**Background**

Laboratories join soft 3/32 inch tubing to stopcocks, syringe filters, needle hubs and instrument inlets, all of which have female Luer ports. They need a small straight adapter: a male slip Luer at one end and a hose barb at the other. It hangs in the line, is plugged and unplugged by hand, and is usually thrown away with the tube.

**Goals**

- Tube of 2.38 mm bore goes on by hand with at most 40 N and stays on under a 25 N pull.
- After a 27 N push and a 0.1 N m twist, the Luer joint holds a 25 N pull. Wet, gloved fingers must manage the twist.
- The passage is always open, at least 1.3 mm clear, drains fully and holds no more than 0.1 ml.
- At room temperature, a snagged tube pulling sideways with 8 N at the barb's end does not bend or break the adapter.

**Constraints**

- Luer to ISO 594-1 and ISO 80369-7: 6% taper over at least 7.5 mm, tip 3.925 to 3.990 mm, tip bore at most 2.9 mm, tip edge radius at most 0.5 mm. The socket mouth is 4.270 to 4.315 mm, with 4.7 to 6.5 mm engagement.
- It takes our optional snap-on lock ring. This needs a 4.85 mm neck from 9.55 to 11.30 mm behind the Luer tip, a 5.2 mm bead in front and a 5.1 mm shoulder behind.
- Water, buffer or air at 3 bar and room temperature; service from -23 to 66 °C; flushing with 70% ethanol.
- At most 27 mm long, 12.5 mm across (adapters sit side by side on manifolds) and 0.5 g.
- 500,000 a year. This is a cheap product, and cost matters greatly.
- We make laboratory fluid fittings, with moulding presses, a toolroom, machining and packing benches. Regular suppliers cover extrusions, rubber goods, turned parts, springs, stampings, printing and sterilising.

---

**What the line does to the adapter**

The pressure load is small. At 3 bar, the largest socket mouth gives 0.3 MPa × π/4 × 4.315² = 4.4 N trying to part the Luer. Hands and snagged tubes load the adapter far more: 40 N along the barb, 25 N of pull, 0.1 N m of twist and 8 N sideways at the nose. The sideways load sizes the stem. Leakage sets where mould seams may run.

**1. One piece, with one barb**

The adapter is a single body, so there is no internal joint to leak or assemble. From the tube end it has a barb, a stem, a finger grip, the ring seat and the Luer cone, 23.7 mm in all.

A second barb would hold the tube harder. However, another 3.5 mm cone with the same stem behind it makes the body 27.2 mm long, over the limit. That cone would also lie behind the first crest, where only split tooling can form it, so a seam would cross its seal.

**2. Nylon, and a mould that opens along the axis**

Turning from 11.1 mm rod would start with π/4 × 11.1² × 23.7 = 2,290 mm³ to leave about 400 mm³. At 500,000 a year, injection moulding is the clear choice.

The material is unfilled PA12, coloured black in the resin.
- Ordinary polypropylene is cheaper and barely swells, but it turns brittle well above -20 °C.
- Polycarbonate can craze in ethanol while the joint keeps it stressed.
- PA6 is tough and much cheaper, but soaked through it swells too far for the Luer cone, as decision 3 shows.
- PA12 stays tough, stands water and ethanol and swells far less. It costs a few times as much per kilo as PA6, and the parts take about 200 kg a year.

A plain mould split along the axis would put a seam down both seals. This one opens along the axis. The cavity half forms the barb's cone whole and the core half forms the Luer cone whole. Two side jaws form only the stem, the grip's outside, the neck and the bead.

**3. A Luer cone that will grow**

The cone tapers 6% over 8.2 mm, the length left in front of the ring's bead and its ramp. The half angle is 1.7°. At a friction of 0.2 the friction angle is 11°, so the cone locks itself in the socket. The taper also serves as mould draft.

The tip is 3.94 mm dry, low in its band. Soaked through, PA12 grows about 0.5%, to 3.96 mm, which is still in the band. Engagement is (socket mouth − tip) / 0.06:
- dry: 5.5 to 6.25 mm
- soaked through: 5.2 to 5.9 mm

The ramp to the bead starts 8.2 mm from the tip, so the socket wedges on the cone before it can reach the bead. The tip edge has a 0.25 mm radius.

This is what rules out PA6, which grows about 2% when soaked through. Its tip would reach 4.02 mm and wedge only 4.2 to 4.9 mm in, outside the limits for rigid cones, as the whole tip band is only 1.7% wide. PA12's soaked cone, its strength in a snag and its swelling in ethanol have to be tested.

**4. A barb that seals on one sharp circle**

The nose is rounded to an end face about 2.0 mm across, so it finds the 2.38 mm bore. The cone rises to a sharp 3.6 mm crest in 3.5 mm. That stretches the tube to 1.5 times its bore, the trade's crest for this size, and it suits soft tube only.

Behind the crest the tube recovers onto a 2.9 mm stem, still 1.2 times its bore, and pulls itself against the crest. The step is 0.35 mm a side. The grip's face stops the tube after 7.2 mm.

**5. A stem sized for a snag**

The weakest section is just before the 0.25 mm root fillet, 6.95 mm from the nose, with 2.9 mm outside and 1.53 mm inside. Its section modulus is 2.21 mm³, so 8 N gives 8 × 6.95 / 2.21 = 25 MPa. Moist PA12 yields at about 40 MPa at room temperature. A 2.5 mm stem would see 42 MPa and bend for good.

The plugged cone sees the same snag at the socket mouth: 8 × 18.5 / 6.9 = 21 MPa.

**6. A bore from two pins**

One pin that is 2.4 mm at the Luer tip would still be 2.1 mm at the stem's root and leave a 0.4 mm wall. One thin enough for the barb, at 1.65 mm, would be 14 diameters long and easily bent. So two core pins meet inside the grip, each with 0.5° of draft a side.
- The barb bore runs from 1.65 mm at the nose to 1.52 mm where the pins meet, which is the narrowest place.
- The Luer bore runs from 2.4 mm at the tip to 2.14 mm in the grip.
- A 1 mm cone joins them, so no step traps liquid.

The standard would allow 2.9 mm at the tip, but that bore would hold about 0.11 ml.

**7. A grip for wet gloves, cored to even walls**

The grip is a 10 mm disc, 3.15 mm wide at the hub, with six ribs that bring it to 11.1 mm. A twist of 0.1 N m is 9 N at each of two fingers. On a smooth wet disc of the same 11.1 mm, with a friction of 0.2, that takes a 45 N pinch. The ribs give the fingers an edge to push on.

Two ribs lie on the jaws' parting plane. The other four point 30° away from the jaws' travel, so every flank leans 35° to release. The ribs also slant 8° to the axis.

A solid disc would sink and cool slowly. A ring recess 1.75 mm deep on the Luer side leaves a web of 1.3 to 1.4 mm, a 1.1 mm rim (about 1.7 mm at the ribs) and a hub wall of about 1.5 mm. It also saves 0.05 g.

**8. The ring's seat**

The 4.85 mm neck, 5.2 mm bead and 5.1 mm shoulder follow the ring. The bead has a 0.6 mm ramp in front for the ring to climb and a 0.25 mm one behind.

A steel ring on the core half, with windows through which the jaws reach the neck and bead, forms the recess and the shoulder, with 1° of draft. On ejection the bead must spring through its 5.1 mm bore, a squeeze of 2%.

**Making**

1. Dry the resin and mould it in hardened steel, with about 16 cavities. That is 31,250 shots a year.
2. Gate into a rib on the parting plane, in line with the web and away from both seals.
3. Vent round each core pin at the nose and at the Luer tip, which fill last.
4. Draw the pins and jaws, open, eject and remove the runner.
5. Let the nylon take up moisture, then gauge the cone and check for flash and blocked bores.

Nothing is machined or coated afterwards, and no parts are bought in.

**Assembly and use**

1. Bag by lot; the product needs no assembly.
2. The user pushes the tube on until it meets the grip.
3. The lock ring, if wanted, snaps over the bead.
4. The cone is pushed into its port and twisted.

**Check against the brief**

| Target | Verdict |
|---|---|
| Tube on with 40 N at most | To be tested; estimated 35 N against the grip |
| Tube holds 25 N | To be tested; estimated 35 N |
| Luer holds 25 N after push and twist | To be tested; estimated 44 N |
| Twist with wet gloves | To be tested |
| Clear bore 1.3 mm, drains | Bore met: 1.52 mm at the narrowest. Draining to be tested: there is no pocket, but surface tension can hold water in so narrow a bore. If it does, the 2.9 mm stem leaves no room to widen the bore enough, so the buyer must be asked whether it may be blown out |
| Held volume 0.1 ml | Met: 0.08 ml |
| 8 N sideways | Not shown: plain bending gives 25 MPa against about 40 MPa, but the root fillet raises it about 1.8 times, to some 45 MPa at the surface. Before release, the yielding there has to be worked out and the snag tested; if the stem stays bent or cracks, the fillet or the stem must grow |
| Luer sizes and engagement | Met at nominal size: the tip is 3.94 mm dry and 3.96 mm soaked through, and wedges 5.2 to 6.25 mm in. The dry tip has only 0.015 mm in hand, so the moulded spread is to be tested, and so is the soaked cone |
| Lock ring seat | Met as moulded: 4.85, 5.2 and 5.1 mm, in place; fit after swelling to be tested |
| 3 bar | Body met: 0.3 × 0.825 / 0.17 = 1.5 MPa at the thin lip of the rounded nose, against about 40 MPa; joints to be tested |
| -23 to 66 °C | To be tested, above all the joints when hot |
| 70% ethanol | Met for flushing; a long soak would swell the nylon, and how far is to be tested |
| 27 mm, 12.5 mm, 0.5 g | Met: 23.7 mm, 11.1 mm, 0.40 g |
| 500,000 a year | Met with the 16-cavity tool: 31,250 shots in a single-shift year of 2,000 hours leave 3.8 minutes for each |
| Low cost | Not costed: the price of the tool with its jaws, the resin and the press time has to be worked out before the tool is ordered |

**Trade-offs I accept**

- A straight push without the twist holds only 27 × (0.2 − 0.03) / (0.2 + 0.03) = 20 N. Users must twist.
- The stem remains the weak place, and it is weaker when hot.
- Bleach and acids attack nylon, and the adapter is not for the autoclave.

design.py (build123d, millimetres) builds the pieces and their assembly, and ends with product, the parts list, where each made piece names the folder of its shop programs. Its other words: bodies: what moves as one, the first standing still; order: each copy with the way it comes from, and how far; stands: false if it is held, hung or bolted down; yearly: how many are made in a year; spec: the ratings, loads, sizes and flows of such a product.

FILE: design.py
"""Male slip Luer to 3/32 inch hose barb: one moulding in black nylon."""
from math import radians, tan

from build123d import *


# Single barb for soft tubing of 3/32 inch (2.38) bore: the trade's crest for this size, 1.5 x the bore
NOSE_D = 2.5
NOSE_R = 0.3
CREST_D = 3.6
BARB_L = 3.5
STEM_D = 2.9
STEM_L = 3.7
STEM_FILLET = 0.25

# Finger grip
GRIP_D = 10
GRIP_W = 3.15  # at the hub
GRIP_DRAFT = 2  # on the face that stops the tube
RIBS = 6
RIB_H = 0.55
RIB_D = GRIP_D + 2 * RIB_H
RIB_W = 1.1
RIB_LEAN = 35  # of each flank, so that all ribs leave the mould's two jaws
RIB_SLANT = 8  # to the axis, left hand
RIB_R = 0.2

# Ring recess in the grip's Luer side, which cores it out to even walls
WEB = 1.4
RIM = 1.1
RECESS_DRAFT = 1
RECESS_R = 0.4

# Seat and retaining bead for an optional snap-on lock ring, which is no part of this product
SHOULDER_D = 5.1
SHOULDER_L = 1.7
SHOULDER_RAMP = 0.35
NECK_D = 4.85
NECK_L = 1.75
BEAD_D = 5.2
BEAD_BACK = 0.25
BEAD_LAND = 0.5
BEAD_RAMP = 0.6
BEAD_R = 0.3

# Male Luer cone, ISO 594-1 and ISO 80369-7
LUER_TIP_D = 3.94  # dry as moulded, low in the band of 3.925 to 3.990: a long soak in water swells it to 3.96
LUER_TAPER = 0.06
LUER_L = 8.2
LUER_TIP_R = 0.25

# Bore, from two core pins that meet in the grip
BARB_BORE = 1.65
LUER_BORE = 2.4
BORE_DRAFT = 0.5
BORE_BLEND = 1  # length of the cone between the two bores

# Places along the axis, from the barb's nose
X_GRIP = BARB_L + STEM_L
X_MID = X_GRIP + GRIP_W / 2
X_WEB = X_GRIP + WEB
X_PINS = X_WEB - BORE_BLEND  # where the core pins meet
X_SHOULDER = X_GRIP + GRIP_W
X_RAMP = X_SHOULDER + SHOULDER_L
X_NECK = X_RAMP + SHOULDER_RAMP
X_BEAD = X_NECK + NECK_L + BEAD_BACK
X_LUER = X_BEAD + BEAD_LAND + BEAD_RAMP
LENGTH = X_LUER + LUER_L

AXIS_Z = 5.15


def make_body():
    draft = tan(radians(GRIP_DRAFT))
    recess_slope = tan(radians(RECESS_DRAFT))
    bore_slope = tan(radians(BORE_DRAFT))
    lean = tan(radians(RIB_LEAN))

    with BuildPart() as body:
        # Rim of the grip: a cylinder with slanted ribs, trimmed by the outline below
        with BuildSketch(Plane.YZ):
            Circle(GRIP_D / 2)
        extrude(amount=LENGTH)
        for i in range(RIBS):
            across_rib = Plane(Pos(X_MID) * Rot(i * 360 / RIBS, RIB_SLANT, 0) * Plane.YZ.location)
            with BuildSketch(across_rib):
                flank = [(RIB_D / 2 + rise, RIB_W / 2 - rise * lean) for rise in (-2 * RIB_H, RIB_H)]
                Polygon(*[(r, -w) for r, w in flank], *flank[::-1], align=None)
            extrude(amount=GRIP_W, both=True)

        # Outline from nose to tip, and back through the bore
        with BuildSketch() as outline:
            with BuildLine():
                Polyline(
                    nose := (0, NOSE_D / 2),
                    (BARB_L, CREST_D / 2),
                    (BARB_L, STEM_D / 2),
                    stem_root := (X_GRIP, STEM_D / 2),
                    (X_GRIP + (RIB_D - STEM_D) / 2 * draft, RIB_D / 2),
                    (X_SHOULDER, RIB_D / 2),
                    (X_SHOULDER, GRIP_D / 2 - RIM),
                    rim_root := (X_WEB, GRIP_D / 2 - RIM - (X_SHOULDER - X_WEB) * recess_slope),
                    hub_root := (X_WEB, SHOULDER_D / 2 + (X_RAMP - X_WEB) * recess_slope),
                    (X_RAMP, SHOULDER_D / 2),
                    (X_NECK, NECK_D / 2),
                    (X_NECK + NECK_L, NECK_D / 2),
                    bead_back := (X_BEAD, BEAD_D / 2),
                    bead_front := (X_BEAD + BEAD_LAND, BEAD_D / 2),
                    (X_LUER, (LUER_TIP_D + LUER_TAPER * LUER_L) / 2),
                    tip := (LENGTH, LUER_TIP_D / 2),
                    (LENGTH, LUER_BORE / 2),
                    (X_WEB, LUER_BORE / 2 - (LENGTH - X_WEB) * bore_slope),
                    (X_PINS, BARB_BORE / 2 - X_PINS * bore_slope),
                    (0, BARB_BORE / 2),
                    close=True,
                )
            make_face()
            blends = {nose: NOSE_R, stem_root: STEM_FILLET, rim_root: RECESS_R, hub_root: RECESS_R,
                      bead_back: BEAD_R, bead_front: BEAD_R, tip: LUER_TIP_R}
            for corner, radius in blends.items():
                fillet(outline.vertices().sort_by_distance(corner)[0], radius)
        revolve(axis=Axis.X, mode=Mode.INTERSECT)

        # Tops and roots of the ribs
        flanks = body.faces().filter_by(GeomType.PLANE).filter_by(Axis.X, reverse=True)
        fillet(flanks.edges().filter_by(lambda edge: edge.length > GRIP_W / 2), RIB_R)
    return body.part


if __name__ == "__main__":
    body = make_body()
    assembly = Compound(children=[
        Location((0, 0, AXIS_Z)) * body,  # Body-1
    ])

WORKING_BAR = 3  # limited by the hose and the slip joint
GRIP_AT = [X_MID, 0, AXIS_Z]
SOCKET_D = 4.29  # mouth of a female Luer, ISO 594-1
LUER_IN = round((SOCKET_D - LUER_TIP_D) / LUER_TAPER, 1)  # depth at which the cone wedges
FRICTION = 0.2  # of nylon in the socket
PUSH_N = 27
PULL_N = round(PUSH_N * (FRICTION - LUER_TAPER / 2) / (FRICTION + LUER_TAPER / 2))

product = {
    "name": "Male slip Luer to 3/32 inch hose barb",
    "yearly": 500000,
    "pieces": {"Body": {"folder": "body", "material": "PA12", "finish": "black plastic"}},
    "bodies": {"fitting": ["Body-1"]},
    "order": [{"put": ["Body-1"]}],
    "stands": False,
    "spec": {
        "size": [LENGTH, RIB_D, None],
        "grams": 0.4,
        "mates": [["Body-1", "luer male"]],
        "wetted": ["Body-1"],
        "meets": ["water", "ethanol"],
        "range_c": [-23, 66],
        "bar": WORKING_BAR,
        "flows": [{"of": "water", "bar": WORKING_BAR, "in": [0.5, 0, AXIS_Z], "out": [LENGTH - 0.5, 0, AXIS_Z], "bore": 1.5}],
        "loads": [
            {"in": "Body-1", "bar": WORKING_BAR},
            {"on": "Body-1", "newtons": 35, "way": [-1, 0, 0], "at": [BARB_L, 0, AXIS_Z]},
        ],
        "acts": [
            {"act": "hose on barb", "mate": "hose 3/32 inch bore", "from": 0, "to": X_GRIP, "grip": "Body-1", "at": GRIP_AT, "hold": "hose",
             "by": ["stretch and friction of the hose on the barb"],
             "curve": [[0, 0], [1, 7], [BARB_L, 22], [X_GRIP - 0.3, 25], [X_GRIP, 35]], "source": "worked for soft PVC"},
            {"act": "luer slip", "mate": "luer female", "from": 0, "to": LUER_IN, "grip": "Body-1", "at": GRIP_AT, "hold": "luer female",
             "by": ["wedging of the cone in its socket"],
             "curve": [[0, 0], [LUER_IN - 0.3, 0.3], [LUER_IN, PUSH_N]], "source": "ISO 80369-7 assembly force"},
            {"act": "luer slip off", "mate": "luer female", "from": LUER_IN, "to": 0, "grip": "Body-1", "at": GRIP_AT, "hold": "luer female",
             "by": ["friction of the wedged cone"],
             "curve": [[LUER_IN, 0], [LUER_IN - 0.05, PULL_N], [LUER_IN - 0.3, 0.3], [0, 0]], "source": "worked for the straight push above; seated with the standard's 0.1 N m twist it holds 44 N"},
            {"act": "hose off barb", "mate": "hose 3/32 inch bore", "from": X_GRIP, "to": 0, "grip": "Body-1", "at": GRIP_AT, "hold": "hose",
             "by": ["bite of the crest in the hose"],
             "curve": [[X_GRIP, 0], [X_GRIP - 1, 35], [BARB_L, 20], [BARB_L - 1, 6], [0, 0]], "source": "20 N of friction worked for soft PVC, the bite estimated"},
        ],
    },
}
